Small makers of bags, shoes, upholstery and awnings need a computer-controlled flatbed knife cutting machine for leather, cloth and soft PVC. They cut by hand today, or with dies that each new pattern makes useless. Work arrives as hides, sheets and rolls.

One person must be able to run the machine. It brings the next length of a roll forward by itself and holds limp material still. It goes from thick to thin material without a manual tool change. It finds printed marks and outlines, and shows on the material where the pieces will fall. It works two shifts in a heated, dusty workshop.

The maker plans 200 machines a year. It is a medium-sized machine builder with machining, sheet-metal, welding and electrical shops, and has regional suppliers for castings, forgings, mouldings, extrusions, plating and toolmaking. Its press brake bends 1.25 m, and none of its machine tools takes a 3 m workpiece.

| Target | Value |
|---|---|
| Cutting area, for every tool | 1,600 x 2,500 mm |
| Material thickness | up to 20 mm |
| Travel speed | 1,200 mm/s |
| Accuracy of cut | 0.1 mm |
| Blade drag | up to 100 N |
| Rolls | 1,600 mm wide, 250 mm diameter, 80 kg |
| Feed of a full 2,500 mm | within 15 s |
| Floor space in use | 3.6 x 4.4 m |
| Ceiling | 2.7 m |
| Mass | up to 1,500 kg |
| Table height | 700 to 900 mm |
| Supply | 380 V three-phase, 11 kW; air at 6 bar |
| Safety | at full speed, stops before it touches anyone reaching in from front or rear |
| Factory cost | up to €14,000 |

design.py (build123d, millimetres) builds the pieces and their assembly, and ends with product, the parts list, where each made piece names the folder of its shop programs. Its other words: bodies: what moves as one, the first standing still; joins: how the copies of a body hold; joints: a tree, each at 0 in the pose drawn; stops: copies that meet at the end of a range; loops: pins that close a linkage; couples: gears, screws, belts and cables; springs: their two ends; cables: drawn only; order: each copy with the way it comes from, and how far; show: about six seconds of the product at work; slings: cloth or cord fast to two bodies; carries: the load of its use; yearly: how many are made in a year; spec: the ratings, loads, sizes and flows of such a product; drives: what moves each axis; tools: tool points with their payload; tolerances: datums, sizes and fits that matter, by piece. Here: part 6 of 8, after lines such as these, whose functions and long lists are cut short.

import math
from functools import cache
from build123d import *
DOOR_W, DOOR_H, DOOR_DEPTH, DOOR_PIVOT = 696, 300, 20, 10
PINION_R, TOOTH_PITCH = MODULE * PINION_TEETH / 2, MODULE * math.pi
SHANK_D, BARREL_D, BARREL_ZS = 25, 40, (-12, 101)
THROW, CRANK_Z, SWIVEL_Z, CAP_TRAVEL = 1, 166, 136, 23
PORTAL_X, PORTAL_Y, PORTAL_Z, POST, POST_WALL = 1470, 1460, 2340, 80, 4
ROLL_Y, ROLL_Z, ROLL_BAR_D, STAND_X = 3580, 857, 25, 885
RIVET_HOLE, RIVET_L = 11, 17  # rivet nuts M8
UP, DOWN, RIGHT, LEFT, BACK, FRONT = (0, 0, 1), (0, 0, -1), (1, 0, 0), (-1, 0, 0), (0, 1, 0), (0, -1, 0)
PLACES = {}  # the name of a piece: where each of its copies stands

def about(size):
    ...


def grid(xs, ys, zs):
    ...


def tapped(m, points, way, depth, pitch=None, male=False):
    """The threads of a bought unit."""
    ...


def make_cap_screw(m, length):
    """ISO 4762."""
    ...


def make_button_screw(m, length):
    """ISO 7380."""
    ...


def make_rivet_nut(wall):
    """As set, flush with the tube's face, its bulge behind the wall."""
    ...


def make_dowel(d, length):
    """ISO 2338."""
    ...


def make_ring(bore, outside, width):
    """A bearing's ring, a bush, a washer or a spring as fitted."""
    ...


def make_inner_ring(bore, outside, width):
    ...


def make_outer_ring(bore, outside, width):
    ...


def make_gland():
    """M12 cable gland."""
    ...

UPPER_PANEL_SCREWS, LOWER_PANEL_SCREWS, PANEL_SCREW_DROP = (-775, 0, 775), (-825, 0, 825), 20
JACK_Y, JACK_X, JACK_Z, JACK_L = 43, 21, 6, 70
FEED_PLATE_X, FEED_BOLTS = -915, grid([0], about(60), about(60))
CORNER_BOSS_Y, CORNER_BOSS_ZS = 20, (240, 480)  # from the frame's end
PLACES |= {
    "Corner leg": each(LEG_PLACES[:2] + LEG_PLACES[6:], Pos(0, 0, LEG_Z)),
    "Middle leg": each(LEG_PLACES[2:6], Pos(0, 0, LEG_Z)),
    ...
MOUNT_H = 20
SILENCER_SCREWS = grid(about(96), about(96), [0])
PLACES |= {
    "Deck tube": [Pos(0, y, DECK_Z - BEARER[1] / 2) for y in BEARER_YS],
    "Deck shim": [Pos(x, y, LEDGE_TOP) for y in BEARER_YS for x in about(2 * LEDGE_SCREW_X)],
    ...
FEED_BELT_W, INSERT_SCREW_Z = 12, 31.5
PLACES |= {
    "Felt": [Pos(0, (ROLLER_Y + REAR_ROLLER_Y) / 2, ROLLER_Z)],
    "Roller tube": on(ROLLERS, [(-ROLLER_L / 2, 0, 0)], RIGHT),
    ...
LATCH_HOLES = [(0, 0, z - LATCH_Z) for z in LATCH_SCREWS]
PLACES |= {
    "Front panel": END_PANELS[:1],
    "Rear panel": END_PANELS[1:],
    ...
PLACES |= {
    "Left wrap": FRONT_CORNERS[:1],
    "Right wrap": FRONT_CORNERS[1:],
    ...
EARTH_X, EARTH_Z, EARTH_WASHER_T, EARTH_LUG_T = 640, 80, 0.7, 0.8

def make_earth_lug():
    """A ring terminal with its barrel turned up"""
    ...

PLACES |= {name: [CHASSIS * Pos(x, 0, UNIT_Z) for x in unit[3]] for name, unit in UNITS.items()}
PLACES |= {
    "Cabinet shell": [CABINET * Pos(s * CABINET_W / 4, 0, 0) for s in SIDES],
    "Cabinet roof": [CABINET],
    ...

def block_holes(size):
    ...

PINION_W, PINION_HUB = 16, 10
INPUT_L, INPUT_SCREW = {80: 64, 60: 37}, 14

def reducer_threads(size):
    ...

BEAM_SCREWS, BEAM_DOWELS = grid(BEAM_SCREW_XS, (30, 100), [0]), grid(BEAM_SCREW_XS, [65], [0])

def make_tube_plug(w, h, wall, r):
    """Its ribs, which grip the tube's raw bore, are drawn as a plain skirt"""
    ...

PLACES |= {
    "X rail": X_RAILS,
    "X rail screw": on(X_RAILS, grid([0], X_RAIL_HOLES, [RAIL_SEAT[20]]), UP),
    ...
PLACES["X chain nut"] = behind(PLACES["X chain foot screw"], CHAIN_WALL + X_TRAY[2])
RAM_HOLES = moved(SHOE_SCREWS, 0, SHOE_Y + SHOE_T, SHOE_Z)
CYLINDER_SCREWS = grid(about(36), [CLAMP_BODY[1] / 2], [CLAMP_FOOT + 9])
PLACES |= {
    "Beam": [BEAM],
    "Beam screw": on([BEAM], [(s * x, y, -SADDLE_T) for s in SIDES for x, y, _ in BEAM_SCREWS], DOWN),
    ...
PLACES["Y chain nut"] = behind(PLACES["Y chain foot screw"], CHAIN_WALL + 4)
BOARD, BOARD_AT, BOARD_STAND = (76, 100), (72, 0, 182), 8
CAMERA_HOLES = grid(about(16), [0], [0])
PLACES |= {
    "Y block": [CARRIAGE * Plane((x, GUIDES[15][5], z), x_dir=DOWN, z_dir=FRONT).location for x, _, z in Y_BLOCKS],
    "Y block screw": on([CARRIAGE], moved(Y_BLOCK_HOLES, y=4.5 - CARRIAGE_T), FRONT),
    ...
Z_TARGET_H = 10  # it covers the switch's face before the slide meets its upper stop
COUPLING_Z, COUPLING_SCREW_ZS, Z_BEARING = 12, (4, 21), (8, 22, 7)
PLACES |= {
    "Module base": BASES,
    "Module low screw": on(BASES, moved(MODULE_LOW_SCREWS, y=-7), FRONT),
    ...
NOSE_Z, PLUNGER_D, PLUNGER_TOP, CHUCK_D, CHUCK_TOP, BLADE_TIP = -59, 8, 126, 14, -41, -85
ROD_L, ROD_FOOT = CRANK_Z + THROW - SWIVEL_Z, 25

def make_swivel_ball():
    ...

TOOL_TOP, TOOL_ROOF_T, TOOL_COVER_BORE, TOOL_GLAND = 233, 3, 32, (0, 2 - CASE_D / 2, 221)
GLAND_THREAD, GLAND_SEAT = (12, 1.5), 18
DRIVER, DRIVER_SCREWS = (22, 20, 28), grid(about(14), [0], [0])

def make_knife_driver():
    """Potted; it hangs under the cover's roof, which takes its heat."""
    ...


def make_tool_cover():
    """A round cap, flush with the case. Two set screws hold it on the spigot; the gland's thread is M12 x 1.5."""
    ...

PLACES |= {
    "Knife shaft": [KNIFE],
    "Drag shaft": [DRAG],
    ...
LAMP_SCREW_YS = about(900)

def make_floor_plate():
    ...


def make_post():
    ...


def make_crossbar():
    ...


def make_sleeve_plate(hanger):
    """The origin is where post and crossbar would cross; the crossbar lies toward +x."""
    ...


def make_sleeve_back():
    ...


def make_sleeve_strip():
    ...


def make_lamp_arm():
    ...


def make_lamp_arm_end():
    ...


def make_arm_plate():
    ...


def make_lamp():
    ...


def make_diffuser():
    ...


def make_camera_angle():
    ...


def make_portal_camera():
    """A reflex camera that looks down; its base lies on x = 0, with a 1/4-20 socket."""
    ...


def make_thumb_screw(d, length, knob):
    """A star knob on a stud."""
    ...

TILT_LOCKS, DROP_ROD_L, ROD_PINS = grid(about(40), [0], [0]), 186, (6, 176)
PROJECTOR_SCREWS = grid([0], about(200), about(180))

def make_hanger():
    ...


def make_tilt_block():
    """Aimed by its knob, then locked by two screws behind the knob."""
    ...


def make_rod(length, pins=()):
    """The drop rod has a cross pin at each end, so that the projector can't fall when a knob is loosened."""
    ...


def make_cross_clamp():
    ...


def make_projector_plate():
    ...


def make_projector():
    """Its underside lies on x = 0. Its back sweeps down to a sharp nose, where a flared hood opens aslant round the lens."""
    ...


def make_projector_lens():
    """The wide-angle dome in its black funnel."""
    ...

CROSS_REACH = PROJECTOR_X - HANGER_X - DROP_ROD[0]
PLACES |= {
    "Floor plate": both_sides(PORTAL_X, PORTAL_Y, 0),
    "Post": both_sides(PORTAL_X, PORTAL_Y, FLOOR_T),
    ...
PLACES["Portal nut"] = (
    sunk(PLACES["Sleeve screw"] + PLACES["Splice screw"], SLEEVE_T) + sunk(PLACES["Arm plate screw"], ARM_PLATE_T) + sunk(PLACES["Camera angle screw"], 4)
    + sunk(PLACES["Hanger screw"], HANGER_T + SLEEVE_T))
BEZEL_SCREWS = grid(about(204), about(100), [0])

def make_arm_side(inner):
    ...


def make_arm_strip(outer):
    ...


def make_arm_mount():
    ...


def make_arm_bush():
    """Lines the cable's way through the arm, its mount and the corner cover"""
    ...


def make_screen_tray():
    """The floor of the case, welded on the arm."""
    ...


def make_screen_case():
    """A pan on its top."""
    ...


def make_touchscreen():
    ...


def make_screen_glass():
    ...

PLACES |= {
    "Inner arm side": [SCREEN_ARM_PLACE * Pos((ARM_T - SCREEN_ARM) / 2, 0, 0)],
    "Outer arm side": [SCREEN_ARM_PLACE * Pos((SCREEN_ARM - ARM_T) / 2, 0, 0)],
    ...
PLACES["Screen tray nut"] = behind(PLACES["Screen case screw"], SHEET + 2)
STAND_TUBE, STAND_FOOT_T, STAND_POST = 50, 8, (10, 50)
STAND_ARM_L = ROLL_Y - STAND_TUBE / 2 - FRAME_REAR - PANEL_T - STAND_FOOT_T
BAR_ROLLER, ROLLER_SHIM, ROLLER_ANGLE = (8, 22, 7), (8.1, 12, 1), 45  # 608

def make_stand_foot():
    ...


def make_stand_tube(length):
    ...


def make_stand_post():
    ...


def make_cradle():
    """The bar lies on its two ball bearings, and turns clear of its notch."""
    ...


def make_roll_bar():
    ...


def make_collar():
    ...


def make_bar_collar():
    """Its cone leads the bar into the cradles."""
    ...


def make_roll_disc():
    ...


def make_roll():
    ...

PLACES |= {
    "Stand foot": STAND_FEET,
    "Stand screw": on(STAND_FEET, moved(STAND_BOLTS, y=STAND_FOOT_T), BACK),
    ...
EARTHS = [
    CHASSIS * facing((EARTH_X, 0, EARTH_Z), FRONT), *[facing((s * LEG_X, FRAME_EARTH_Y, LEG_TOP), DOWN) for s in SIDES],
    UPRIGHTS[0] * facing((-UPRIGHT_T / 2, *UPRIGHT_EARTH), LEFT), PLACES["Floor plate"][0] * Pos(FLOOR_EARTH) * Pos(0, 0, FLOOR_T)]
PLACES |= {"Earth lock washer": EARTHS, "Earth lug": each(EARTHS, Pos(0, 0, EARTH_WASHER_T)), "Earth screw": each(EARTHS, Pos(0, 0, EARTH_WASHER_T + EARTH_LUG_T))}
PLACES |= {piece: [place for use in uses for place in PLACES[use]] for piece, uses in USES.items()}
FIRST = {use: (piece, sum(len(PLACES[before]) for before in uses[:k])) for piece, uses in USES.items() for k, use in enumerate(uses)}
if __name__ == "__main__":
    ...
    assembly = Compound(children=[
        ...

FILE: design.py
        *[at * make_swivel_ball() for at in PLACES["Swivel ball"]],  # Swivel ball
        *[at * make_knife_driver() for at in PLACES["Knife driver"]],  # Knife driver
        *[at * make_tool_cover() for at in PLACES["Tool cover"]],  # Tool cover
        *[at * make_gland() for at in PLACES["Tool gland"]],  # Tool gland
        *[at * make_floor_plate() for at in PLACES["Floor plate"]],  # Floor plate
        *[at * make_post() for at in PLACES["Post"]],  # Post
        *[at * make_crossbar() for at in PLACES["Crossbar"]],  # Crossbar
        *[at * make_sleeve_plate(False) for at in PLACES["Sleeve plate"]],  # Sleeve plate
        *[at * make_sleeve_plate(False) for at in PLACES["Splice plate"]],  # Splice plate
        *[at * make_sleeve_plate(True) for at in PLACES["Hanger splice plate"]],  # Hanger splice plate
        *[at * make_sleeve_back() for at in PLACES["Sleeve back"]],  # Sleeve back
        *[at * make_sleeve_strip() for at in PLACES["Sleeve strip"]],  # Sleeve strip
        *[at * make_button_screw(8, 20) for at in PLACES["Button screw M8x20"]],  # Button screw M8x20
        *[at * make_rivet_nut(POST_WALL) for at in PLACES["Portal nut"]],  # Portal nut
        *[at * make_lamp_arm() for at in PLACES["Lamp arm"]],  # Lamp arm
        *[at * make_lamp_arm_end() for at in PLACES["Lamp arm end"]],  # Lamp arm end
        *[at * make_arm_plate() for at in PLACES["Arm plate"]],  # Arm plate
        *[at * make_lamp() for at in PLACES["Lamp"]],  # Lamp
        *[at * make_diffuser() for at in PLACES["Lamp diffuser"]],  # Lamp diffuser
        *[at * make_cap_screw(6, 10) for at in PLACES["Lamp screw"]],  # Lamp screw
        *[at * make_camera_angle() for at in PLACES["Camera angle"]],  # Camera angle
        *[at * make_portal_camera() for at in PLACES["Portal camera"]],  # Portal camera
        *[at * make_thumb_screw(6.35, 11, 22) for at in PLACES["Tripod screw"]],  # Tripod screw
        *[at * make_hanger() for at in PLACES["Hanger"]],  # Hanger
        *[at * make_button_screw(8, 25) for at in PLACES["Hanger screw"]],  # Hanger screw
        *[at * make_tilt_block() for at in PLACES["Tilt block"]],  # Tilt block
        *[at * make_thumb_screw(8, 22, 50) for at in PLACES["Tilt knob"]],  # Tilt knob
        *[at * make_button_screw(6, 16) for at in PLACES["Tilt lock screw"]],  # Tilt lock screw
        *[at * make_rod(DROP_ROD_L, ROD_PINS) for at in PLACES["Drop rod"]],  # Drop rod
        *[at * make_dowel(4, 24) for at in PLACES["Rod pin"]],  # Rod pin
        *[at * make_cross_clamp() for at in PLACES["Cross clamp"]],  # Cross clamp
        *[at * make_rod(CROSS_REACH + 26) for at in PLACES["Cross rod"]],  # Cross rod
        *[at * make_thumb_screw(6, 14, 25) for at in PLACES["Rod knob"]],  # Rod knob
        *[at * make_projector_plate() for at in PLACES["Projector plate"]],  # Projector plate
        *[at * make_projector() for at in PLACES["Projector"]],  # Projector
        *[at * make_projector_lens() for at in PLACES["Projector lens"]],  # Projector lens
        *[at * make_arm_side(True) for at in PLACES["Inner arm side"]],  # Inner arm side
        *[at * make_arm_side(False) for at in PLACES["Outer arm side"]],  # Outer arm side
        *[at * make_arm_strip(True) for at in PLACES["Outer arm strip"]],  # Outer arm strip
        *[at * make_arm_strip(False) for at in PLACES["Inner arm strip"]],  # Inner arm strip
        *[at * make_arm_mount() for at in PLACES["Arm mount"]],  # Arm mount
        *[at * make_arm_bush() for at in PLACES["Arm grommet"]],  # Arm grommet
        *[at * make_screen_tray() for at in PLACES["Screen tray"]],  # Screen tray
        *[at * make_screen_case() for at in PLACES["Screen case"]],  # Screen case
        *[at * make_button_screw(4, 6) for at in PLACES["Screen case screw"]],  # Screen case screw
        *[at * make_touchscreen() for at in PLACES["Touchscreen"]],  # Touchscreen
        *[at * make_screen_glass() for at in PLACES["Screen glass"]],  # Screen glass
        *[at * make_stand_foot() for at in PLACES["Stand foot"]],  # Stand foot
        *[at * make_stand_tube(STAND_ARM_L) for at in PLACES["Stand arm"]],  # Stand arm
        *[at * make_stand_tube(2 * STAND_X + 40) for at in PLACES["Stand tube"]],  # Stand tube
        *[at * make_tube_plug(STAND_TUBE, STAND_TUBE, 4, 6) for at in PLACES["Tube plug"]],  # Tube plug
        *[at * make_stand_post() for at in PLACES["Stand post"]],  # Stand post
        *[at * make_cradle() for at in PLACES["Cradle"]],  # Cradle
        *[at * make_outer_ring(*BAR_ROLLER) for at in PLACES["Bar roller outer"]],  # Bar roller outer
        *[at * make_inner_ring(*BAR_ROLLER) for at in PLACES["Bar roller inner"]],  # Bar roller inner
        *[at * make_ring(*ROLLER_SHIM) for at in PLACES["Bar roller shim"]],  # Bar roller shim
        *[at * make_roll_bar() for at in PLACES["Roll bar"]],  # Roll bar
        *[at * make_bar_collar() for at in PLACES["Bar collar"]],  # Bar collar
        *[at * make_collar() for at in PLACES["Disc collar"]],  # Disc collar
        *[at * make_roll_disc() for at in PLACES["Roll disc"]],  # Roll disc
        *[at * make_roll() for at in PLACES["Material roll"]],  # Material roll
        *[at * make_ring(6.4, 11, EARTH_WASHER_T) for at in PLACES["Earth lock washer"]],  # Earth lock washer
        *[at * make_earth_lug() for at in PLACES["Earth lug"]],  # Earth lug
        *[at * make_button_screw(6, 10) for at in PLACES["Earth screw"]],  # Earth screw
    ])

# ---------------------------------------------------------------- pieces
S235, DC01, AL6061, AL6063, AL5052 = "mild steel S235", "steel DC01", "aluminium 6061-T6", "aluminium 6063-T6", "aluminium 5052-H32"
BLACK, CHARCOAL, IVORY, WHITE, GREY, PIPE, SILVER = "#16181c paint", "#35373b paint", "#d8d4cd paint", "#ecebe8 paint", "#c4c6c8 paint", "#7d8287 plastic", "#cfd1d3 paint"


def made(folder, material, finish, threads=None):
    return {"folder": folder, "material": material, "finish": finish} | ({"threads": threads} if threads else {})


def bought(name, finish, grams, threads=None, **words):
    return {"bought": name, "finish": finish, "grams": grams, **words} | ({"threads": threads} if threads else {})


PIECES = {
    "Corner leg": made("corner_leg", S235, BLACK),
    "Middle leg": made("middle_leg", S235, BLACK),
    "Foot plate": made("foot_plate", S235, BLACK),
    "Levelling foot": bought("levelling foot 80 x M20", "chrome", 750, tapped(20, [(0, 0, 125)], DOWN, 83, male=True)),
    "Foot nut": {"bought": "ISO4032 M20"},
    "Side beam": made("side_beam", S235, BLACK),
    "Side rail": made("side_rail", S235, BLACK),
    "Front cross tube": made("front_cross_tube", S235, BLACK),
    "Rear cross tube": made("rear_cross_tube", S235, BLACK),
    "Low end tube": made("low_end_tube", S235, BLACK),
    "Middle cross tube": made("middle_cross_tube", S235, BLACK),
    "Low middle tube": made("low_middle_tube", S235, BLACK),
    "Cabinet bearer": made("cabinet_bearer", S235, BLACK),
    "Blower bearer": made("blower_bearer", S235, BLACK),
    "Seat bar": made("seat_bar", S235, BLACK),
    "Left rail bed": bought("steel-filled epoxy levelling resin, cast in place", "dark grey plastic", 900),
    "Right rail bed": bought("steel-filled epoxy levelling resin, cast in place", "dark grey plastic", 900),
    "Deck ledge": made("deck_ledge", S235, BLACK),
    "Front cheek": made("front_cheek", S235, BLACK),
    "Rear cheek": made("rear_cheek", S235, BLACK),
    "Jack lug": made("jack_lug", S235, BLACK, tapped(10, [(JACK_X, -6, 0)], BACK, 12)),
    "Gearmotor plate": made("gearmotor_plate", S235, BLACK),
    "Frame boss": made("frame_boss", S235, BLACK),
    "Deck tube": made("deck_tube", AL6063, "aluminium"),
    "Deck shim": bought("levelling shim 40 x 50, from a set of 0.1 to 2", "stainless steel", 15),
    "Socket screw M8x16": {"bought": "ISO4762 M8x16"},
    "Deck plate": made("deck_plate", AL6061, "aluminium"),
    "Deck skin": made("deck_skin", AL5052, "aluminium"),
    "Port seal": bought("push-fit pipe seal 40 for a 48 hole", "black rubber", 15, material="rubber EPDM"),
    "Socket screw M5x12": {"bought": "ISO4762 M5x12"},
    "Deck nipple": made("deck_nipple", "PVC", PIPE),
    "Valve nipple": made("deck_nipple", "PVC", PIPE),
    "Pipe elbow": bought("PVC elbow 40", PIPE, 70, material="PVC"),
    "Upper pipe": made("upper_pipe", "PVC", PIPE),
    "Drop pipe": made("drop_pipe", "PVC", PIPE),
    "Lower pipe": made("lower_pipe", "PVC", PIPE),
    "Zone valve": bought("air-operated PVC valve 40 with two unions, normally open", "dark grey plastic", 650, material="PVC"),
    "Main cross": bought("PVC reducing cross 75 x 40", PIPE, 430, material="PVC"),
    "Main tee": bought("PVC tee 75", PIPE, 450, material="PVC"),
    "Main pipe": made("main_pipe", "PVC", PIPE),
    "Tee pipe": made("tee_pipe", "PVC", PIPE),
    "Tail pipe": made("tail_pipe", "PVC", PIPE),
    "Main plug": bought("PVC plug 75", PIPE, 110, material="PVC"),
    "Relief valve": bought("vacuum relief valve 0.2 bar, PVC spigot 75", "dark grey plastic", 600, material="PVC"),
    "Pipe saddle": bought("pipe saddle 75", "black plastic", 50, material="PP"),
    "Pipe rest": bought("self-adhesive rubber pad 20 x 40 x 26", "black rubber", 25, material="rubber EPDM"),
    "Blower": bought("side-channel blower 380 V 7.5 kW with thermal cut-out", "#8a9299 paint", 68000),

    "Blower mount": bought("anti-vibration mount 40 x 20, M8", "black rubber", 70, tapped(8, [(0, 0, 0)], DOWN, 16, male=True) + tapped(8, [(0, 0, MOUNT_H)], DOWN, 11)),
    "Frame rivet nut": bought("rivet nut M8, knurled, flush head, grip 5", "zinc steel", 7, tapped(8, [(0, 0, 0)], DOWN, RIVET_L), set=True),
    "Filter stub": made("filter_stub", "PVC", PIPE),
    "Air filter": bought("in-line vacuum filter 75 with washable cartridge", "dark grey plastic", 1200, material="PVC"),
    "Pipe coupling": bought("rubber pipe coupling 75 with two hose clips", "black rubber", 160, material="rubber EPDM"),
    "Exhaust hose": bought("hot-air hose 75 with two hose clips, 0.75 m", "#a5432c rubber", 550, material="silicone"),
    "Silencer": bought("blower silencer 75 with flange", "zinc steel", 1500, tapped(5, SILENCER_SCREWS, UP, 5)),
    "Button screw M5x10": {"bought": "ISO7380 M5x10", "finish": "zinc steel"},
    "Valve island": bought("pneumatic valve island with dump valve, 10 solenoids 24 V 1 W", "aluminium", 1100),
    "Island screw": {"bought": "ISO4762 M5x35"},
    "Felt": bought("felt conveyor belt 4 x 1676, joined on the machine", "#6e6d6b felt", 24000, material="felt"),
    "Roller tube": made("roller_tube", S235, SILVER),
    "Roller disc": made("roller_disc", S235, SILVER),
    "Drive stub": made("drive_stub", S235, SILVER),
    "Drive key": bought("parallel key DIN 6885 A 8 x 7 x 28", "steel", 11),
    "Roller stub": made("roller_stub", S235, SILVER),
    "Flange housing": bought("flange bearing unit UCFL205", "#2d4f7c paint", 450, material="cast iron"),
    "Flange insert": bought("flange bearing unit UCFL205", "steel", 190, tapped(6, [(17, 0, INSERT_SCREW_Z)], LEFT, 4.5)),
    "Insert screw": {"bought": "ISO4026 M6x6"},
    "Flange bolt": {"bought": "ISO4017 M14x40"},
    "Flange nut": {"bought": "ISO4032 M14"},
    "Jack screw": {"bought": "ISO4017 M10x70"},
    "Jack nut": {"bought": "ISO4032 M10"},
    "Idler shell": bought("conveyor idler 60 x 1680 on ball bearings", "zinc steel", 5000),
    "Idler axle": bought("conveyor idler 60 x 1680 on ball bearings", "steel", 1500),
    "Idler bracket": made("idler_bracket", S235, "zinc steel"),
    "Gearmotor": bought("worm geared motor 380 V 0.25 kW with 1024-line encoder, 20:1, 70 rpm, 26 N m", "#3b6ea5 paint", 8500, tapped(8, FEED_BOLTS, RIGHT, 14)),
    "Gearmotor shaft": bought("worm geared motor 380 V 0.25 kW with 1024-line encoder, 20:1, 70 rpm, 26 N m", "steel", 900),
    "Socket screw M8x20": {"bought": "ISO4762 M8x20"},
    "Roller pulley": bought("timing pulley 44-8M-12, bore 25 with keyway", "blackened steel", 1200, tapped(6, [(22.5, 0, -8)], LEFT, 10)),
    "Gearmotor pulley": bought("timing pulley 22-8M-12, bore 20 with keyway", "blackened steel", 350, tapped(6, [(20, 0, -8)], LEFT, 10)),
    "Set screw M6x10": {"bought": "ISO4026 M6x10"},
    "Feed belt": bought("carbon-corded timing belt 896-8M-12", "black rubber", 80, material="rubber"),
    "Front panel": made("front_panel", DC01, IVORY),
    "Rear panel": made("rear_panel", DC01, IVORY),
    "Panel screw": {"bought": "ISO7380 M8x20", "finish": "blackened steel"},
    "Left door": made("left_door", DC01, IVORY),
    "Right door": made("right_door", DC01, IVORY),
    "Hinge lug": made("hinge_lug", S235, IVORY),
    "Pivot screw": bought("socket shoulder screw 6 x 2.2, M5", "stainless steel", 4, tapped(5, [(0, 0, 0)], DOWN, 5.5, male=True)),
    "Mullion": made("mullion", S235, IVORY),
    "Door magnet": bought("magnetic door catch 40 x 14", "white plastic", 20, tapped(4, [(0, 0, 0)], FRONT, 9)),
    "Door switch": bought("inductive door safety switch 24 V, range 4", "#e0b818 plastic", 30, tapped(4, [(0, 0, 0)], FRONT, 9)),
    "Button screw M4x10": {"bought": "ISO7380 M4x10", "finish": "zinc steel"},
    "Latch body": bought("cabinet handle latch 90 x 30 with key lock", "black paint", 80, tapped(4, LATCH_HOLES, FRONT, 5.5), material="zinc"),
    "Latch handle": bought("cabinet handle latch 90 x 30 with key lock", "black paint", 55, tapped(4, [(0, DOOR_DEPTH + 5.6, 0)], FRONT, 9), material="zinc"),
    "Latch cam": bought("latch cam 37, 7 square", "zinc steel", 14),
    "Latch cam screw": {"bought": "ISO7045 M4x6"},
    "Button screw M4x6": {"bought": "ISO7380 M4x6", "finish": "zinc steel"},
    "Left side panel": made("left_side_panel", DC01, BLACK),
    "Right side panel": made("right_side_panel", DC01, BLACK),
    "Side panel": made("side_panel", DC01, BLACK),
    "Corner grommet": bought("open grommet 36", "black rubber", 3, material="rubber"),
    "Chain slot trim": bought("edge trim for 1.5 sheet, 0.3 m", "black rubber", 8, material="rubber"),
    "Side panel screw": {"bought": "ISO7380 M5x8", "finish": "blackened steel"},
    "Top cover": made("top_cover", AL6063, SILVER),
    "Left wrap": made("left_wrap", DC01, BLACK),
    "Right wrap": made("right_wrap", DC01, BLACK),
    "Rear wrap": made("rear_wrap", DC01, BLACK),
    "Front inner wall": made("front_inner_wall", DC01, BLACK),
    "Rear inner wall": made("rear_inner_wall", DC01, BLACK),
    "Left outer wall": made("left_outer_wall", DC01, BLACK),
    "Right outer wall": made("right_outer_wall", DC01, BLACK),
    "Rear outer wall": made("rear_outer_wall", DC01, BLACK),
    "Gap strip": made("gap_strip", DC01, BLACK),
    "Stop plate": made("stop_plate", "stainless steel 304", "stainless steel"),
    "Cover screw": {"bought": "ISO7380 M3x6", "finish": "zinc steel"},
    "Stop plate nut": {"bought": "CLINCH M3"},
    "Clinch nut": {"bought": "CLINCH M4"},
    "Stop button": bought("emergency stop button 22 mm, 2 NC, 24 V 3 A", "#b3202a plastic", 45, tapped(22, [(0, 0, 0)], DOWN, 14, 1, male=True)),
    "Push button nut": bought("panel nut M22 x 1", "black plastic", 3, tapped(22, [(0, 0, 0)], UP, 5, 1)),
    "Control plate": made("control_plate", DC01, BLACK),
    "Start button": bought("push button 22 mm, green, lit, 24 V 3 A", "#19c46a plastic", 35, tapped(22, [(0, 0, 0)], DOWN, 14, 1, male=True)),
    "Selector": bought("selector switch 22 mm, 24 V 3 A", "chrome", 40, tapped(22, [(0, 0, 0)], DOWN, 14, 1, male=True)),
    "USB socket": bought("panel USB-A socket with lead", "grey plastic", 15, tapped(3, grid([0], [0], about(28)), BACK, 8)),
    "Cabinet shell": made("cabinet_shell", DC01, GREY),
    "Cabinet roof": made("cabinet_roof", DC01, GREY),
    "Cabinet end": made("cabinet_end", DC01, GREY),
    "Cabinet boss": made("cabinet_boss", S235, GREY),
    "Cabinet screw": {"bought": "ISO7380 M5x8", "finish": "zinc steel"},
    "Cabinet slot trim": bought("cable entry strip with sealing lips, 670 x 36", "black rubber", 60, material="rubber"),
    "Chassis": made("chassis", "galvanised steel DX51D", "zinc steel"),
    "Earth nut": {"bought": "CLINCH M6"},
    "Cable grommet": bought("open grommet 14", "black rubber", 1, material="rubber"),
    "Blower inverter": bought("inverter 380 V 7.5 kW 17 A, IP54, with fan and thermal trip", "#30343a plastic", 3800),
    "Computer": bought("fanless industrial PC 24 V 40 W with Ethernet, PoE, HDMI and USB", "#25282c paint", 1800),
    "Inverter plate": made("inverter_plate", S235, "zinc steel"),
    "Inverter plate screw": {"bought": "ISO4762 M5x10"},
    "Feed inverter": bought("closed-loop vector inverter 380 V 0.4 kW 1.5 A with position control and safe torque off", "#30343a plastic", 1100),
    "Axis drive": bought("servo drive 220 V 750 W, 5 A, 15 A peak, with quick stop, safe torque off and braking resistor", "#25282c plastic", 1200),
    "Head drive": bought("servo drive 220 V 100 W, 1 A, 3.5 A peak, with quick stop, safe torque off and brake output", "#25282c plastic", 750),
    "Controller": bought("motion controller and PLC, 8 axes, 24 V 15 W", "#c8cacc plastic", 900),
    "Power supply": bought("power supply 220 V to 24 V 10 A, 15 A peak", "aluminium", 1000),
    "Safety relay": bought("safety relay 24 V for two circuits, with instant and delayed outputs, manual reset", "#e0b818 plastic", 300),
    "Contactor": bought("contactor 380 V 32 A, coil 24 V", "#c8cacc plastic", 550),
    "Mains filter": bought("mains filter 380 V 36 A, 3 phases and neutral", "zinc steel", 1200),
    "Main breaker": bought("circuit breaker 380 V C32, 3 poles and neutral", "white plastic", 380),
    "Drive breaker": bought("circuit breaker 380 V C16, 3 poles and neutral", "white plastic", 360),
    "Service breaker": bought("circuit breaker with 30 mA earth leakage trip 220 V C10, 2 poles", "white plastic", 220),
    "Earth terminal": bought("earth terminal block, 8 ways, 6 mm2", "#9db52c plastic", 90),
    "Unit screw": {"bought": "ISO4762 M4x8"},
    "Cabinet fan": bought("fan 120 x 25, 24 V 3 W", "black plastic", 160),
    "Fan filter": bought("filter 140 with G3 mat in a frame of magnet strip", "black plastic", 50, material="ferrite magnet"),
    "Cabinet seal": bought("sponge edge seal for 1.5 sheet, 3.6 m", "black rubber", 60, material="foam"),
    "Fan screw": {"bought": "ISO4762 M4x30"},
    "Mains gland": bought("cable gland M25", "black plastic", 25, tapped(25, [(0, 0, 0)], DOWN, 12, 1.5, male=True)),
    "Mains gland nut": bought("gland nut M25 x 1.5", "black plastic", 5, tapped(25, [(0, 0, 0)], UP, 6, 1.5)),
    "Air set": bought("air filter, regulator and oiler G1/4, 10 bar", "#9aa0a6 paint", 600),
    "Isolator": bought("enclosed main switch 380 V 40 A, 4 poles, lockable, IP65", "#d9b81c plastic", 550),
    "X rail": bought("linear guide HGH20CA", "steel", 6050),
    "X rail screw": {"bought": "ISO4762 M5x18"},
    "X block": bought("linear guide HGH20CA", "steel", 300, tapped(5, block_holes(20), DOWN, 7.5)),
    "Socket screw M5x20": {"bought": "ISO4762 M5x20"},
    "X rack": bought("rack and pinion set, module 1.5, 30 teeth, hardened and ground", "blackened steel", 5100),
    "X flag": made("x_flag", S235, "zinc steel"),
    "Flag screw": {"bought": "ISO10642 M5x30"},
    "X stop": made("x_stop", S235, "zinc steel"),
    "Socket screw M8x25": {"bought": "ISO4762 M8x25"},
    "X buffer": bought("polyurethane buffer 25 x 40 x 20, M6, 40 J", "#c9a23c plastic", 25, tapped(6, [(0, 0, 0)], DOWN, 12, male=True), material="rubber"),
    "Upright": made("upright", AL6061, "#1c1d20 anodised aluminium"),
    "X striker": made("x_striker", AL6061, "#1c1d20 anodised aluminium"),
    "Striker screw": {"bought": "ISO4762 M6x30"},
    "Pinion guard": made("pinion_guard", "PA12", "black plastic"),
    "Guard screw": {"bought": "TAPPING 4.2x25"},
    "X reducer": bought("right-angle planetary reducer 80, 5:1", "#2a2c30 paint", 3000, reducer_threads(80)),
    "X reducer output": bought("right-angle planetary reducer 80, 5:1", "steel", 480),
    "X reducer input": bought("right-angle planetary reducer 80, 5:1", "steel", 300, tapped(4, [(0, -16, -INPUT_SCREW)], BACK, 6.5)),
    "Set screw M4x6": {"bought": "ISO4026 M4x6"},
    "X reducer screw": {"bought": "ISO4017 M6x25"},
    "X reducer washer": {"bought": "ISO7089 M6"},
    "X pinion": bought("rack and pinion set, module 1.5, 30 teeth, hardened and ground", "steel", 210, tapped(5, [(18, 0, PINION_W + PINION_HUB / 2)], LEFT, 8)),
    "Set screw M5x8": {"bought": "ISO4026 M5x8"},
    "X servo": bought("AC servo motor 220 V 750 W, 2.39 N m, 3000 rpm, 17-bit encoder", "#202226 paint", 2200),
    "X rotor": bought("AC servo motor 220 V 750 W, 2.39 N m, 3000 rpm, 17-bit encoder", "steel", 650),
    "X servo screw": {"bought": "ISO4762 M6x20"},
    "Home switch": bought("inductive proximity switch 8 x 8 x 24, 24 V, three wires", "#e08a1e plastic", 6),
    "Switch screw": {"bought": "ISO4762 M3x10"},
    "Left saddle": made("left_saddle", AL6061, "#1c1d20 anodised aluminium"),
    "Right saddle": made("right_saddle", AL6061, "#1c1d20 anodised aluminium"),
    "Saddle screw": {"bought": "ISO4762 M6x25"},
    "Gantry dowel": {"bought": "ISO2338 6x20"},
    "Drive hood": made("drive_hood", DC01, BLACK),
    "Drive hood screw": {"bought": "ISO7380 M4x8", "finish": "blackened steel"},
    "End hood": made("end_hood", DC01, BLACK),
    "Left sensor arm": made("left_sensor_arm", S235, BLACK),
    "Right sensor arm": made("right_sensor_arm", S235, BLACK),
    "Sensor arm screw": {"bought": "ISO4762 M6x12"},
    "Sensor cap": made("sensor_cap", "ABS", "#ecebe8 plastic"),
    "Left arm tail": made("left_arm_tail", S235, BLACK),
    "Right arm tail": made("right_arm_tail", S235, BLACK),
    "Arm step": made("arm_step", DC01, BLACK),
    "Tail plug": bought("tube end plug 90 x 30 x 2", "black plastic", 14, material="HDPE"),
    "Light barrier": bought("safety light barrier, type 4, two rays, 24 V, 6 ms", "black plastic", 45),
    "Sensor cap screw": {"bought": "TAPPING 2.9x9.5"},
    "Chain bracket": made("chain_bracket", S235, BLACK),
    "Socket screw M5x16": {"bought": "ISO4762 M5x16"},
    "X chain tray": made("x_chain_tray", AL6063, "#1c1d20 anodised aluminium"),
    "X tray screw": {"bought": "ISO7380 M5x12", "finish": "blackened steel"},
    "X chain": bought("cable chain 27 x 78, R100", "black plastic", 1900, material="PA6"),
    "Chain foot screw": {"bought": "ISO7380 M5x16", "finish": "zinc steel"},
    "Chain nut": {"bought": "ISO7040 M5"},
    "Beam": made("beam", AL6063, "aluminium"),
    "Beam screw": {"bought": "ISO4762 M8x30"},
    "Y rail": bought("linear guide HGH15CA", "steel", 3000),
    "Y rail screw": {"bought": "ISO4762 M4x16", "finish": "blackened steel"},
    "Y rack": bought("rack and pinion set, module 1.5, 30 teeth, hardened and ground", "blackened steel", 3850),
    "Y flag": made("y_flag", S235, "zinc steel"),
    "Y stop": made("y_stop", AL6061, "aluminium"),
    "Y stop screw": {"bought": "ISO4762 M5x50", "finish": "blackened steel"},
    "Y buffer": bought("conical co-polyester elastomer buffer 22 x 19, M6, 21 J in an emergency stop", "black rubber", 8, tapped(6, [(0, 0, 0)], DOWN, 8, male=True), material="rubber"),
    "Y chain tray": made("y_chain_tray", AL6063, "aluminium"),
    "Y chain": bought("cable chain 22 x 57, R80", "black plastic", 950, material="PA6"),
    "Y chain head screw": {"bought": "ISO7380 M5x12", "finish": "zinc steel"},
    "Clamp bracket": made("clamp_bracket", "stainless steel 304", "stainless steel"),
    "Clamp cylinder": bought("twin-rod air cylinder 16 x 25, spring return", "aluminium", 205, tapped(4, CYLINDER_SCREWS, FRONT, 9)),
    "Clamp ram": bought("twin-rod air cylinder 16 x 25, spring return", "steel", 115, tapped(3, RAM_HOLES, BACK, 6.5)),
    "Clamp shoe": made("clamp_shoe", AL6063, "aluminium"),
    "Clamp pad": made("clamp_pad", "rubber NBR", "black rubber"),
    "Clamp screw": {"bought": "ISO4762 M5x12", "finish": "blackened steel"},
    "Socket screw M4x10": {"bought": "ISO4762 M4x10"},
    "Y block": bought("linear guide HGH15CA", "steel", 180, tapped(4, block_holes(15), DOWN, 6)),
    "Socket screw M4x12": {"bought": "ISO4762 M4x12"},
    "Carriage plate": made("carriage_plate", AL6061, "aluminium"),
    "Y drive plate": made("y_drive_plate", AL6061, "aluminium"),
    "Carriage screw": {"bought": "ISO4762 M4x20"},
    "Y reducer": bought("planetary reducer 60, 5:1", "#2a2c30 paint", 750, reducer_threads(60)),
    "Y reducer output": bought("planetary reducer 60, 5:1", "steel", 190),
    "Y reducer input": bought("planetary reducer 60, 5:1", "steel", 80, tapped(4, [(0, -12, -INPUT_SCREW)], BACK, 5)),
    "Y input screw": {"bought": "ISO4026 M4x4"},
    "Y reducer screw": {"bought": "ISO4017 M5x20"},
    "Y reducer washer": {"bought": "ISO7089 M5"},
    "Y pinion": bought("rack and pinion set, module 1.5, 30 teeth, hardened and ground", "steel", 210, tapped(5, [(15, 0, PINION_W + PINION_HUB / 2)], LEFT, 8)),
    "Y servo": bought("AC servo motor 220 V 400 W, 1.27 N m, 3000 rpm, 17-bit encoder", "#202226 paint", 1000),
    "Y rotor": bought("AC servo motor 220 V 400 W, 1.27 N m, 3000 rpm, 17-bit encoder", "steel", 300),
    "Chain arm": made("chain_arm", AL6061, "aluminium"),
    "Carriage hood": made("carriage_hood", AL5052, GREY),
    "Carriage hood screw": {"bought": "ISO7380 M4x8", "finish": "zinc steel"},
    "Head board": made("head_board", "FR4", "green"),
    "Board spacer": bought("hexagon spacer M3 x 8, male-female", "brass", 2, tapped(3, [(0, 0, 0)], DOWN, 6, male=True) + tapped(3, [(0, 0, BOARD_STAND)], DOWN, 6)),
    "Junction box": bought("junction box for four motor plugs, 250 V 6 A", "grey plastic", 120),
    "Camera bracket": made("camera_bracket", AL6061, "aluminium"),
    "Mark camera": bought("industrial camera 29 x 29, Gigabit Ethernet with PoE, 2 W", "aluminium", 80, tapped(3, CAMERA_HOLES, FRONT, 6) + tapped(25.4, [(0, -14.5, -20)], UP, 4, 0.794)),
    "Mark lens": bought("C-mount lens 16 mm", "black paint", 70, tapped(25.4, [(0, 0, 0)], UP, 4, 0.794, male=True)),
    "Pointer clamp": made("pointer_clamp", AL6061, "aluminium"),
    "Pointer clamp screw": {"bought": "ISO4762 M4x50", "finish": "blackened steel"},
    "Pointer": bought("red cross laser pointer 12 mm, 5 V 40 mA", "aluminium", 30),
    "Set screw M4x8": {"bought": "ISO4026 M4x8"},
    "Module base": made("module_base", AL6061, "aluminium"),
    "Module low screw": {"bought": "ISO4762 M5x25", "finish": "blackened steel"},
    "Z rail": bought("miniature linear guide MGN12C", "steel", 115),
    "Z rail screw": {"bought": "ISO4762 M3x10", "finish": "blackened steel"},
    "Z block": bought("miniature linear guide MGN12C", "steel", 34, tapped(3, block_holes(12), DOWN, 4.5)),
    "Z block screw": {"bought": "ISO4762 M3x20"},
    "Z stop": made("z_stop", AL6061, "aluminium"),
    "Z slide": made("z_slide", AL6061, "aluminium"),
    "Z target screw": bought("hexagon spacer M3 x 10, male-female, steel", "zinc steel", 2, tapped(3, [(0, 0, 0)], DOWN, 6, male=True) + tapped(3, [(0, 0, Z_TARGET_H)], DOWN, 6)),
    "Ball screw": bought("ball screw SFU1204, ends machined", "steel", 185, tapped(8, [(0, 0, 14)], UP, 10, 1, male=True)),
    "Ball nut": bought("ball screw SFU1204, ends machined", "steel", 110),
    "Ball nut screw": {"bought": "ISO4762 M4x14"},
    "Z housing": made("z_housing", AL6061, "aluminium"),
    "Z bearing outer": bought("sealed angular contact ball bearing 708A, 8 x 22 x 7, matched back to back", "steel", 8),
    "Z bearing inner": bought("sealed angular contact ball bearing 708A, 8 x 22 x 7, matched back to back", "steel", 4),
    "Z lock nut": bought("precision lock nut M8 x 1", "blackened steel", 8, tapped(8, [(0, 0, 0)], UP, 9, 1)),
    "Z coupling": bought("disc coupling 20 x 25, 8 to 8", "aluminium", 18, tapped(4, grid([0], [-10], COUPLING_SCREW_ZS), BACK, 6)),
    "Coupling screw": {"bought": "ISO4026 M4x5"},
    "Z stool": made("z_stool", AL6061, "aluminium"),
    "Z stool screw": {"bought": "ISO4762 M4x50"},
    "Z servo": bought("AC servo motor 220 V 100 W, 0.32 N m, 3000 rpm, encoder, 24 V brake", "#202226 paint", 560),
    "Z rotor": bought("AC servo motor 220 V 100 W, 0.32 N m, 3000 rpm, encoder, 24 V brake", "steel", 110),
    "Head body": made("head_body", AL6061, "aluminium"),
    "Head screw": {"bought": "ISO4762 M4x20", "finish": "blackened steel"},
    "Head dowel": {"bought": "ISO2338 4x12"},
    "Barrel bearing outer": bought("ball bearing 6808-2RS", "steel", 21),
    "Barrel bearing inner": bought("ball bearing 6808-2RS", "steel", 12),
    "Outer spacer": made("outer_spacer", AL6061, "aluminium"),
    "Inner spacer": made("inner_spacer", AL6061, "aluminium"),
    "Retainer": made("retainer", AL5052, "#1c1d20 anodised aluminium"),
    "Flat screw M3x8": {"bought": "ISO10642 M3x8"},
    "Barrel": made("barrel", "alloy steel 42CrMo4", "steel", tapped(BARREL_D, [(0, 0, BARREL_ZS[1])], DOWN, 17, 1.5, male=True)),
    "Barrel pulley": bought("timing pulley 60-3M-9, bore 40", "black paint", 70, tapped(4, [(0, 28, 20)], FRONT, 8)),
    "Ring nut": made("ring_nut", "free-cutting steel 11SMnPb30", "blackened steel", tapped(BARREL_D, [(0, 0, 0)], UP, 14, 1.5)),
    "Steering belt": bought("timing belt 252-3M-9", "black rubber", 6, material="rubber"),
    "Bridge": made("bridge", AL6061, "aluminium"),
    "Bridge screw": {"bought": "ISO4762 M4x35"},
    "C servo": bought("AC servo motor 220 V 100 W, 0.32 N m, 3000 rpm, encoder", "#202226 paint", 390),
    "C rotor": bought("AC servo motor 220 V 100 W, 0.32 N m, 3000 rpm, encoder", "steel", 85),
    "C pulley": bought("timing pulley 20-3M-9, bore 8", "aluminium", 10, tapped(3, [(0, 8, 19.5)], FRONT, 4)),
    "Set screw M3x4": {"bought": "ISO4026 M3x4"},
    "Shield": made("shield", DC01, WHITE),
    "Stay rod": made("stay_rod", "free-cutting steel 11SMnPb30", "blackened steel", tapped(5, [(0, 0, -9)], UP, 7, male=True)),
    "Module cover": made("module_cover", DC01, WHITE),
    "Cover roof": made("cover_roof", DC01, WHITE),
    "Roof plug": bought("blind grommet 12", "black rubber", 1.5, material="rubber"),
    "Cover grommet": bought("open grommet 11", "black rubber", 0.6, material="rubber"),
    "Knife shaft": made("knife_shaft", "stainless steel 303", "stainless steel"),
    "Drag shaft": made("drag_shaft", "stainless steel 303", "stainless steel"),
    "Drive pin": {"bought": "ISO2338 3x10"},
    "Plunger bush": bought("sintered bronze bush 8 x 12 x 12", "bronze", 5),
    "Plunger": made("plunger", "aluminium 7075-T6", "#55575a anodised aluminium"),
    "Key pin": {"bought": "ISO2338 3x10"},
    "Blade clip": bought("blade clip 6 x 13 for 0.63 blades", "steel", 2),
    "Blade": bought("carbide cutter blade 0.63 x 5.5 x 40", "steel", 0.8),
    "Nose sleeve": made("nose_sleeve", "stainless steel 303", "stainless steel"),
    "Glide cap": made("glide_cap", AL6061, "aluminium"),
    "Cap pin": {"bought": "ISO4026 M3x8"},
    "Cap spring": made("cap_spring", "stainless steel 304", "stainless steel"),
    "Draw knob": made("draw_knob", "stainless steel 303", "stainless steel", tapped(4, [(0, 0, -9)], UP, 7.4, male=True)),
    "Case bearing outer": bought("ball bearing 6805-2RS", "steel", 14),
    "Case bearing inner": bought("ball bearing 6805-2RS", "steel", 8),
    "Circlip": bought("circlip DIN 471 25", "blackened steel", 2, flexible=True),
    "Crank case": made("crank_case", AL6061, "aluminium"),
    "Oil plug": bought("thumb screw M4 x 6 with a red knob 12", "#8e1620 plastic", 2, tapped(4, [(0, 0, 0)], DOWN, 6, male=True)),
    "Case plate": made("case_plate", AL5052, "aluminium"),
    "Button screw M3x8": {"bought": "ISO7380 M3x8", "finish": "zinc steel"},
    "Crank bearing outer": bought("ball bearing 696-ZZ", "steel", 3),
    "Crank bearing inner": bought("ball bearing 696-ZZ", "steel", 1),
    "Stay lug": made("stay_lug", AL6061, "#1c1d20 anodised aluminium"),
    "Stay lug screw": {"bought": "ISO4762 M3x12"},
    "Knife motor": bought("flat brushless DC motor 32 mm, 24 V 100 W, 18000 rpm, on 626 bearings, shaft 6 x 31", "aluminium", 85),
    "Knife rotor": bought("flat brushless DC motor 32 mm, 24 V 100 W, 18000 rpm, on 626 bearings, shaft 6 x 31", "steel", 30),
    "Eccentric": made("eccentric", "alloy steel 42CrMo4", "steel"),
    "Eccentric screw": {"bought": "ISO4026 M3x6"},
    "Counterweight": made("counterweight", S235, "blackened steel"),
    "Crank spacer": bought("spacer ring 12 x 15 x 1.5", "steel", 0.7),
    "Rod bearing outer": bought("ball bearing 6901-ZZ C4", "steel", 8),
    "Rod bearing inner": bought("ball bearing 6901-ZZ C4", "steel", 3),
    "Connecting rod": made("connecting_rod", "aluminium 7075-T6", "aluminium"),
    "Swivel socket": bought("axial ball joint M4, sprung against play", "steel", 7, tapped(4, [(0, 0, ROD_L - ROD_FOOT)], UP, 6.5, male=True)),
    "Swivel ball": bought("axial ball joint M4, sprung against play", "steel", 4, tapped(4, [(0, 0, PLUNGER_TOP - SWIVEL_Z)], DOWN, 8, male=True)),
    "Knife driver": bought("potted brushless motor driver 24 V 10 A", "#25282c plastic", 35, tapped(3, DRIVER_SCREWS, DOWN, 7)),
    "Tool cover": made("tool_cover", AL6061, "aluminium", tapped(GLAND_THREAD[0], [TOOL_GLAND], BACK, 6, GLAND_THREAD[1])),
    "Tool gland": {"bought": "GLAND M12", "finish": "white plastic"},
    "Floor plate": made("floor_plate", S235, CHARCOAL),
    "Post": made("post", S235, CHARCOAL),
    "Crossbar": made("crossbar", S235, CHARCOAL),
    "Sleeve plate": made("sleeve_plate", S235, CHARCOAL),
    "Splice plate": made("splice_plate", S235, CHARCOAL),
    "Hanger splice plate": made("hanger_splice_plate", S235, CHARCOAL),
    "Sleeve back": made("sleeve_back", S235, CHARCOAL),
    "Sleeve strip": made("sleeve_strip", S235, CHARCOAL),
    "Button screw M8x20": {"bought": "ISO7380 M8x20", "finish": "zinc steel"},
    "Portal nut": bought("rivet nut M8, knurled, flush head, grip 4", "zinc steel", 7, tapped(8, [(0, 0, 0)], DOWN, RIVET_L), set=True),
    "Lamp arm": made("lamp_arm", S235, CHARCOAL),
    "Lamp arm end": made("lamp_arm_end", DC01, CHARCOAL),
    "Arm plate": made("arm_plate", S235, CHARCOAL),
    "Lamp": bought("LED linear light 1200 x 90, 220 V 36 W", CHARCOAL, 1500, tapped(6, grid([0], LAMP_SCREW_YS, [0]), DOWN, 11), material="aluminium"),
    "Lamp diffuser": bought("LED linear light 1200 x 90, 220 V 36 W", "white plastic", 300, material="PC"),
    "Lamp screw": {"bought": "ISO4762 M6x10"},
    "Camera angle": made("camera_angle", S235, CHARCOAL),
    "Portal camera": bought("reflex camera with zoom lens, USB, 8 V adapter", "black plastic", 750, tapped(6.35, [(0, 0, 0)], RIGHT, 9, 1.27)),
    "Tripod screw": bought("tripod screw 1/4-20", "black plastic", 8, tapped(6.35, [(0, 0, 0)], DOWN, 11, 1.27, male=True)),
    "Hanger": made("hanger", S235, CHARCOAL),
    "Hanger screw": {"bought": "ISO7380 M8x25", "finish": "zinc steel"},
    "Tilt block": made("tilt_block", AL6061, "#1c1d20 anodised aluminium"),
    "Tilt knob": bought("star knob 50, M8 x 22", "stainless steel", 60, tapped(8, [(0, 0, 0)], DOWN, 22, male=True)),
    "Tilt lock screw": {"bought": "ISO7380 M6x16", "finish": "blackened steel"},
    "Drop rod": made("drop_rod", S235, "blackened steel"),
    "Rod pin": {"bought": "ISO2338 4x24"},
    "Cross clamp": made("cross_clamp", AL6061, "#1c1d20 anodised aluminium"),
    "Cross rod": made("cross_rod", S235, CHARCOAL),
    "Rod knob": bought("star knob 25, M6 x 14", "black plastic", 12, tapped(6, [(0, 0, 0)], DOWN, 14, male=True)),
    "Projector plate": made("projector_plate", S235, CHARCOAL),
    "Projector": bought("short-throw projector 220 V 280 W with fan and thermal cut-out", "#dcdad4 plastic", 2700, tapped(4, PROJECTOR_SCREWS, RIGHT, 9)),
    "Projector lens": bought("short-throw projector 220 V 280 W with fan and thermal cut-out", "#101114 plastic", 150),
    "Inner arm side": made("inner_arm_side", S235, BLACK),
    "Outer arm side": made("outer_arm_side", S235, BLACK),
    "Outer arm strip": made("outer_arm_strip", S235, BLACK),
    "Inner arm strip": made("inner_arm_strip", S235, BLACK),
    "Arm mount": made("arm_mount", S235, BLACK),
    "Arm grommet": bought("sleeve grommet 26", "black rubber", 3, material="rubber"),
    "Screen tray": made("screen_tray", DC01, BLACK),
    "Screen case": made("screen_case", DC01, BLACK),
    "Screen case screw": {"bought": "ISO7380 M4x6", "finish": "blackened steel"},
    "Touchscreen": bought("7 inch touch panel 24 V 6 W", "#e4e4e0 plastic", 600, tapped(3, BEZEL_SCREWS, UP, 5.2)),
    "Screen glass": bought("7 inch touch panel 24 V 6 W", "#4aa3d8 plastic", 60),
    "Stand foot": made("stand_foot", S235, BLACK),
    "Stand arm": made("stand_arm", S235, BLACK),
    "Stand tube": made("stand_tube", S235, BLACK),
    "Tube plug": bought("tube end plug 50 x 50 x 4", "black plastic", 12, material="HDPE"),
    "Stand post": made("stand_post", S235, BLACK),
    "Cradle": made("cradle", AL6061, "#1c1d20 anodised aluminium"),
    "Bar roller outer": bought("ball bearing 608-ZZ", "steel", 8),
    "Bar roller inner": bought("ball bearing 608-ZZ", "steel", 4),
    "Bar roller shim": bought("shim ring 8 x 12 x 1", "steel", 0.5),
    "Roll bar": made("roll_bar", "stainless steel 420", "stainless steel"),
    "Bar collar": made("bar_collar", S235, "zinc steel"),
    "Disc collar": made("disc_collar", S235, BLACK),
    "Roll disc": made("roll_disc", S235, BLACK),
    "Material roll": bought("roll of synthetic leather, 1325 wide", "#17181b leather", 9000, prop=True),
    "Earth lock washer": bought("toothed lock washer DIN 6798 A 6.4", "zinc steel", 0.4),
    "Earth lug": bought("ring terminal M6 for 6 mm2", "tin", 3, material="copper"),
    "Earth screw": {"bought": "ISO7380 M6x10", "finish": "zinc steel"},
}


# ---------------------------------------------------------------- bodies and joins
def every(*names):
    return [f"{piece}-{first + k + 1}" for name in names for piece, first in [FIRST.get(name, (name, 0))] for k in range(len(PLACES[name]))]


def share(k, *names, among=2):
    """The copies of one side, end or module."""
    return [copy for name in names for n in [len(PLACES[name]) // among] for copy in every(name)[k * n:(k + 1) * n]]


def place_of(copy):
    name, number = copy.rsplit("-", 1)
    return PLACES[name][int(number) - 1]


def pairs(how, name, *others):
    """Joins each copy of a piece to the nearest copy of each other piece."""
    return [[a, min(every(other), key=lambda b: (place_of(a).position - place_of(b).position).length), how] for a in every(name) for other in others]


def between(how, names, others):
    return [[a, b, how] for a in names for b in others]


def in_turn(how, names, others):
    return [[a, b, how] for a, b in zip(names, others)]


def earth_point(k):
    return share(k, "Earth lock washer", "Earth lug", "Earth screw", among=len(EARTHS))


HANDS = ("left", "right")
BODIES = {
    "frame": every("Side beam"),
    "gantry": every(
        "X block", "X block screw", "Upright", "X reducer", "X reducer screw", "X servo", "X servo screw", "X switch", "X switch screw", "Left saddle", "Right saddle",
        "Saddle screw", "Drive hood", "Drive hood screw", "End hood", "End hood screw", "Left sensor arm", "Right sensor arm", "Left arm tail", "Right arm tail", "Sensor arm screw", "Sensor cap",
        "Arm step", "Tail plug", "Light barrier", "Sensor cap screw", "Chain bracket", "Chain bracket screw", "X chain head screw", "Beam", "Beam screw", "Y rail", "Y rail screw", "Y rack",
        "Y rack screw", "Y stop", "Y stop screw", "Y buffer", "Y chain tray", "Y tray screw", "Y chain", "Y chain foot screw", "Y chain nut", "Y flag", "Y flag screw",
        "Clamp bracket", "Clamp cylinder", "Clamp screw", "Cylinder screw", "Sensor arm grommet", "X striker", "Striker screw",
        "Pinion guard", "Guard screw", "X reducer washer", "Upright dowel", "Saddle dowel") + earth_point(3),
    "carriage": every(
        "Y block", "Y block screw", "Carriage plate", "Y drive plate", "Y drive screw", "Y reducer", "Y reducer screw", "Y servo", "Y servo screw", "Y switch",
        "Y switch screw", "Chain arm", "Chain arm screw", "Y chain head screw", "Carriage hood", "Carriage hood screw", "Head board", "Board spacer", "Board screw",
        "Junction box", "Junction screw", "Camera bracket", "Camera bracket screw", "Mark camera", "Mark lens", "Mark camera screw", "Pointer clamp",
        "Pointer clamp screw", "Pointer", "Pointer set screw", "Module base", "Module low screw", "Module high screw", "Z rail", "Z rail screw", "Z stop",
        "Z stop screw", "Z housing", "Z housing screw", "Z bearing outer", "Z stool", "Z stool screw", "Z servo", "Z servo screw", "Z switch", "Z switch screw",
        "Module cover", "Cover roof", "Roof plug", "Cover grommet", "Module cover screw", "Y reducer washer", "Module dowel"),
    "Y pinion": every("Y reducer output", "Y pinion", "Y pinion screw"),
    "Y rotor": every("Y rotor", "Y reducer input", "Y input screw"),
    "crank": every("Knife rotor", "Eccentric", "Eccentric screw", "Rod bearing inner", "Counterweight", "Crank spacer", "Crank bearing inner"),
    "rod": every("Connecting rod", "Rod bearing outer", "Swivel socket"),
    "plunger": every("Swivel ball") + share(0, "Plunger", "Blade clip", "Blade", "Blade screw"),
    "cap": every("Glide cap", "Cap pin"),
    "front roller": share(0, "Roller tube", "Roller disc", "Flange insert", "Insert screw") + ["Drive stub-1", "Drive key-1", "Roller stub-1", "Roller pulley-1"] + share(0, "Feed pulley screw"),
    "rear roller": share(1, "Roller tube", "Roller disc", "Flange insert", "Insert screw") + ["Roller stub-2", "Roller stub-3"],
    "gearmotor shaft": ["Gearmotor shaft-1", "Gearmotor pulley-1"] + share(1, "Feed pulley screw"),
    "left door": every("Left door"),
    "right door": every("Right door", "Latch body", "Latch screw"),
    "latch": every("Latch handle", "Latch cam", "Latch cam screw"),
    "roll bar": every("Roll bar", "Bar collar", "Disc collar", "Roll disc", "Collar screw", "Material roll"),
}
for k, hand in enumerate(HANDS):
    BODIES |= {
        f"{hand} X pinion": share(k, "X reducer output", "X pinion", "X pinion screw"),
        f"{hand} X rotor": share(k, "X rotor", "X reducer input", "X input screw"),
        f"{hand} clamp": share(k, "Clamp ram", "Clamp shoe", "Shoe screw", "Clamp pad"),
        f"idler {k + 1}": share(k, "Idler shell"),
        f"head {k + 1}": share(
            k, "Z block", "Z block screw", "Z slide", "Ball nut", "Ball nut screw", "Head body", "Head screw", "Barrel bearing outer", "Outer spacer", "Retainer",
            "Retainer screw", "Steering belt", "Bridge", "Bridge screw", "C servo", "C servo screw", "Shield", "Shield screw", "C switch", "C switch screw", "Z target screw",
            "Head dowel", "Stay rod"),
        f"screw {k + 1}": share(k, "Ball screw", "Z bearing inner", "Z lock nut", "Z coupling", "Coupling screw", "Z rotor"),
        f"barrel {k + 1}": share(
            k, "Barrel", "Barrel bearing inner", "Inner spacer", "Barrel pulley", "Barrel pulley screw", "Ring nut", "Ring nut screw", "Tool set screw", "Drive pin", "Plunger bush",
            "Key pin"),
        f"C rotor {k + 1}": share(k, "C rotor", "C pulley", "C pulley screw"),
    }
BODIES |= {f"bar roller {k + 1}": [ring] for k, ring in enumerate(every("Bar roller outer"))}
BODIES["head 1"] += every(
    "Crank case", "Case bearing outer", "Stay lug", "Stay lug screw", "Stay set screw", "Knife motor", "Knife motor screw", "Knife driver", "Knife driver screw",
    "Tool cover", "Tool cover screw", "Tool gland", "Oil plug", "Case plate", "Case plate screw", "Crank bearing outer")
BODIES["barrel 1"] += every("Knife shaft", "Case bearing inner", "Circlip", "Nose sleeve", "Cap spring")
BODIES["barrel 2"] += every("Drag shaft", "Draw knob") + share(1, "Plunger", "Blade clip", "Blade", "Blade screw")

LEGS = every("Corner leg")[:2] + every("Middle leg") + every("Corner leg")[2:]
TOOL_SHAFTS = ["Knife shaft-1", "Drag shaft-1"]
WRAPS = ["Left wrap-1", "Right wrap-1", *every("Rear wrap")]
INNER_WALLS, OUTER_WALLS = every("Front inner wall", "Rear inner wall"), every("Left outer wall", "Right outer wall", "Rear outer wall")
SENSOR_ARMS, BRANCH = every("Left sensor arm", "Right sensor arm"), ("Deck elbow", "Upper pipe", "Upper elbow", "Drop pipe", "Lower elbow", "Lower pipe", "Zone valve", "Valve nipple")
TAILS = every("Left arm tail", "Right arm tail")
MAIN = ["Main plug-1", "Main cross-1", "Main pipe-1", "Main cross-2", "Main pipe-2", "Main cross-3", "Tee pipe-1", "Main tee-1", "Tail pipe-1", "Main cross-4", "Relief valve-1"]
FRONT_SIDE_PANELS = every("Left side panel", "Right side panel")
PORTAL_TUBES = 2 * [tube for post in every("Post") for tube in 2 * ["Crossbar-1", post]] + 12 * ["Crossbar-1"]
JOINS = [
    # Frame
    *in_turn("weld", LEGS, every("Foot plate")),
    *in_turn("weld", LEGS, 4 * every("Side beam")),
    *in_turn("weld", every("Side rail"), LEGS), *in_turn("weld", every("Side rail"), LEGS[2:]),
    *between("weld", ["Front cross tube-1", "Low end tube-1"], LEGS[:2]), *between("weld", ["Rear cross tube-1", "Low end tube-2"], LEGS[6:]),
    *between("weld", share(0, "Middle cross tube", "Low middle tube"), LEGS[2:4]), *between("weld", share(1, "Middle cross tube", "Low middle tube"), LEGS[4:6]),
    *between("weld", every("Cabinet bearer"), every("Side rail")[:2]),
    *between("weld", every("Blower bearer"), ["Low middle tube-2", "Low end tube-2"]),
    *pairs("weld", "Seat bar", "Side beam"), *in_turn("glue", every("Left rail bed", "Right rail bed"), every("Seat bar")), *pairs("weld", "Deck ledge", "Side beam"),
    *pairs("weld", "Front cheek", "Side beam", "Corner leg"), *pairs("weld", "Rear cheek", "Side beam", "Corner leg"), *pairs("weld", "Jack lug", "Rear cheek"),
    *pairs("weld", "Gearmotor plate", "Corner leg"),
    *in_turn("weld", every("Frame boss"), [leg for leg in every("Corner leg") for _ in CORNER_BOSS_ZS] + ["Corner leg-2", "Corner leg-2", "Side beam-2"]),
    *in_turn("crimp", every("Panel nut"), [tube for tube in ("Front cross tube-1", "Low end tube-1", "Rear cross tube-1", "Low end tube-2") for _ in UPPER_PANEL_SCREWS]),
    *between("crimp", every("Stand nut"), ["Rear cross tube-1"]), *pairs("crimp", "Blower nut", "Blower bearer"),
    # Vacuum: skins are bonded with epoxy and the PVC is solvent-welded; plates, valves, filter and blower come off at seals, unions and clips
    *pairs("glue", "Deck skin", "Deck plate"), *pairs("press", "Port seal", "Deck plate", "Deck nipple"), *pairs("glue", "Deck nipple", "Deck elbow"),
    *in_turn("glue", every("Pipe rest"), [f"Side rail-{n}" for n in (1, 2, 3, 4, 3, 4, 5, 6)]),
    *[join for a, b in zip(BRANCH, BRANCH[1:]) for join in in_turn("glue", every(a), every(b))], *pairs("glue", "Valve nipple", "Main cross"),
    *in_turn("glue", MAIN, MAIN[1:]),
    ["Filter stub-1", "Main tee-1", "glue"], *in_turn("clamp", 2 * every("Pipe coupling"), ["Filter stub-1", "Blower-1", "Air filter-1", "Air filter-1"]),
    *between("clamp", every("Exhaust hose"), ["Blower-1", "Silencer-1"]),
    # Conveyor
    *in_turn("weld", every("Roller disc"), every("Drive stub", "Roller stub")), *pairs("weld", "Roller disc", "Roller tube"),
    # Covers, cabinet, screen arm and roll stand
    *pairs("weld", "Hinge lug", "Front panel"), *between("weld", every("Mullion"), every("Hinge lug")[4:]),
    *in_turn("weld", WRAPS, INNER_WALLS), *in_turn("weld", WRAPS, OUTER_WALLS), *in_turn("weld", every("Gap strip"), FRONT_SIDE_PANELS + every("Side panel")[2:]),
    ["Cabinet shell-1", "Cabinet shell-2", "weld"], *pairs("weld", "Cabinet end", "Cabinet shell", "Cabinet roof"), *pairs("weld", "Cabinet shell", "Cabinet roof"), *pairs("weld", "Cabinet boss", "Cabinet shell"),
    *between("weld", every("Inner arm side", "Outer arm side"), every("Inner arm strip", "Outer arm strip", "Screen tray")), ["Arm mount-1", "Inner arm side-1", "weld"],
    *pairs("magnet", "Fan filter", "Cabinet end"), *between("glue", every("Cabinet seal"), every("Cabinet shell")),
    *pairs("press", "Fan nut", "Cabinet end"), *pairs("press", "Earth nut", "Chassis"), *between("press", every("Air set nut", "Isolator nut"), ["Rear panel-1"]), *pairs("press", "Screen tray nut", "Screen tray"),
    *[join for k in range(4) for join in between("press", share(k, "Stop plate nut", among=4), [WRAPS[k]])], *pairs("press", "Control plate nut", "Right wrap"),
    ["Touchscreen-1", "Screen glass-1", "glue"],
    *pairs("weld", "Stand arm", "Stand foot", "Stand tube"), *pairs("weld", "Stand post", "Stand tube"), *pairs("weld", "Roll disc", "Disc collar"),
    *pairs("press", "Tube plug", "Stand tube"), *pairs("press", "Arm grommet", "Arm mount"),
    # Portal
    *pairs("weld", "Post", "Floor plate"), *in_turn("crimp", every("Portal nut"), PORTAL_TUBES), *pairs("press", "Rod pin", "Drop rod"),
    *pairs("weld", "Sleeve back", "Sleeve plate"), *pairs("weld", "Sleeve strip", "Sleeve plate"),
    *pairs("weld", "Lamp arm end", "Lamp arm"), *pairs("weld", "Arm plate", "Lamp arm"), ["Cross rod-1", "Projector plate-1", "weld"],
    # Gantry
    *in_turn("weld", SENSOR_ARMS, every("End hood")), *in_turn("glue", every("Light barrier"), ["Sensor cap-1", TAILS[0], "Sensor cap-2", TAILS[1]]),
    *in_turn("weld", TAILS, SENSOR_ARMS), *in_turn("weld", 2 * every("Arm step"), SENSOR_ARMS + TAILS), *in_turn("press", every("Tail plug"), TAILS),
    *pairs("press", "Upright dowel", "Upright"), *in_turn("press", every("Saddle dowel"), [saddle for saddle in every("Left saddle", "Right saddle") for _ in BEAM_DOWELS]),
    *pairs("press", "Module dowel", "Carriage plate"), *pairs("press", "Head dowel", "Z slide"),
    *pairs("glue", "Clamp pad", "Clamp shoe"),
    # Modules and tools. Rings that are drawn size on size sit on k5 shafts and in K6 bores, pins are m6 in H7, bushes r7 in H7
    *pairs("press", "Z bearing outer", "Z housing"), *pairs("press", "Z bearing inner", "Ball screw"),
    *pairs("press", "Barrel bearing outer", "Head body"), *pairs("press", "Barrel bearing inner", "Barrel"), *pairs("weld", "Cover roof", "Module cover"),
    *[join for k, shaft in enumerate(TOOL_SHAFTS) for join in between("press", share(k, "Plunger bush", "Drive pin", "Key pin"), [shaft])],
    *pairs("press", "Case bearing outer", "Crank case"), *pairs("press", "Case bearing inner", "Knife shaft"), ["Circlip-1", "Knife shaft-1", "snap"],
    *pairs("press", "Rod bearing outer", "Connecting rod"), *pairs("press", "Rod bearing inner", "Eccentric"),
    *pairs("press", "Crank bearing outer", "Crank case"), *pairs("glue", "Crank bearing inner", "Knife rotor"), *pairs("press", "Counterweight", "Eccentric"),
]


# ---------------------------------------------------------------- joints and drives
def hinge(name, on_body, place, axis=None, moves=None, **words):
    axis = axis or tuple(place.z_axis.direction)
    return {"name": name, "type": "hinge", "on": on_body, "moves": moves or name, "at": list(place.position), "axis": list(axis), **words}


def slide(name, on_body, moves, place, axis, travel, **words):
    return {"name": name, "type": "slide", "on": on_body, "moves": moves, "at": list(place.position), "axis": list(axis), "range": list(travel), **words}


def stops(joint, travel, low, high):
    return [{"joint": joint, "at": at, "between": list(pair)} for at, pair in zip(travel, (low, high))]


def unit(follows, drive, ratio, *parts):
    return {"follows": follows, "drive": drive, "ratio": ratio, "between": list(parts), "unit": True}


def belted(follows, drive, belt, *wheels):
    return {"follows": follows, "drive": drive, "between": list(wheels), "belt": belt}

def drive(joint, by, rated, peak, speed, **words):
    return {"joint": joint, "by": by, "rated": rated, "peak": peak, "speed": speed, **words}


DOOR_SWING, LATCH_TURN, ROLLING = 100, 90, math.degrees(1 / PINION_R)
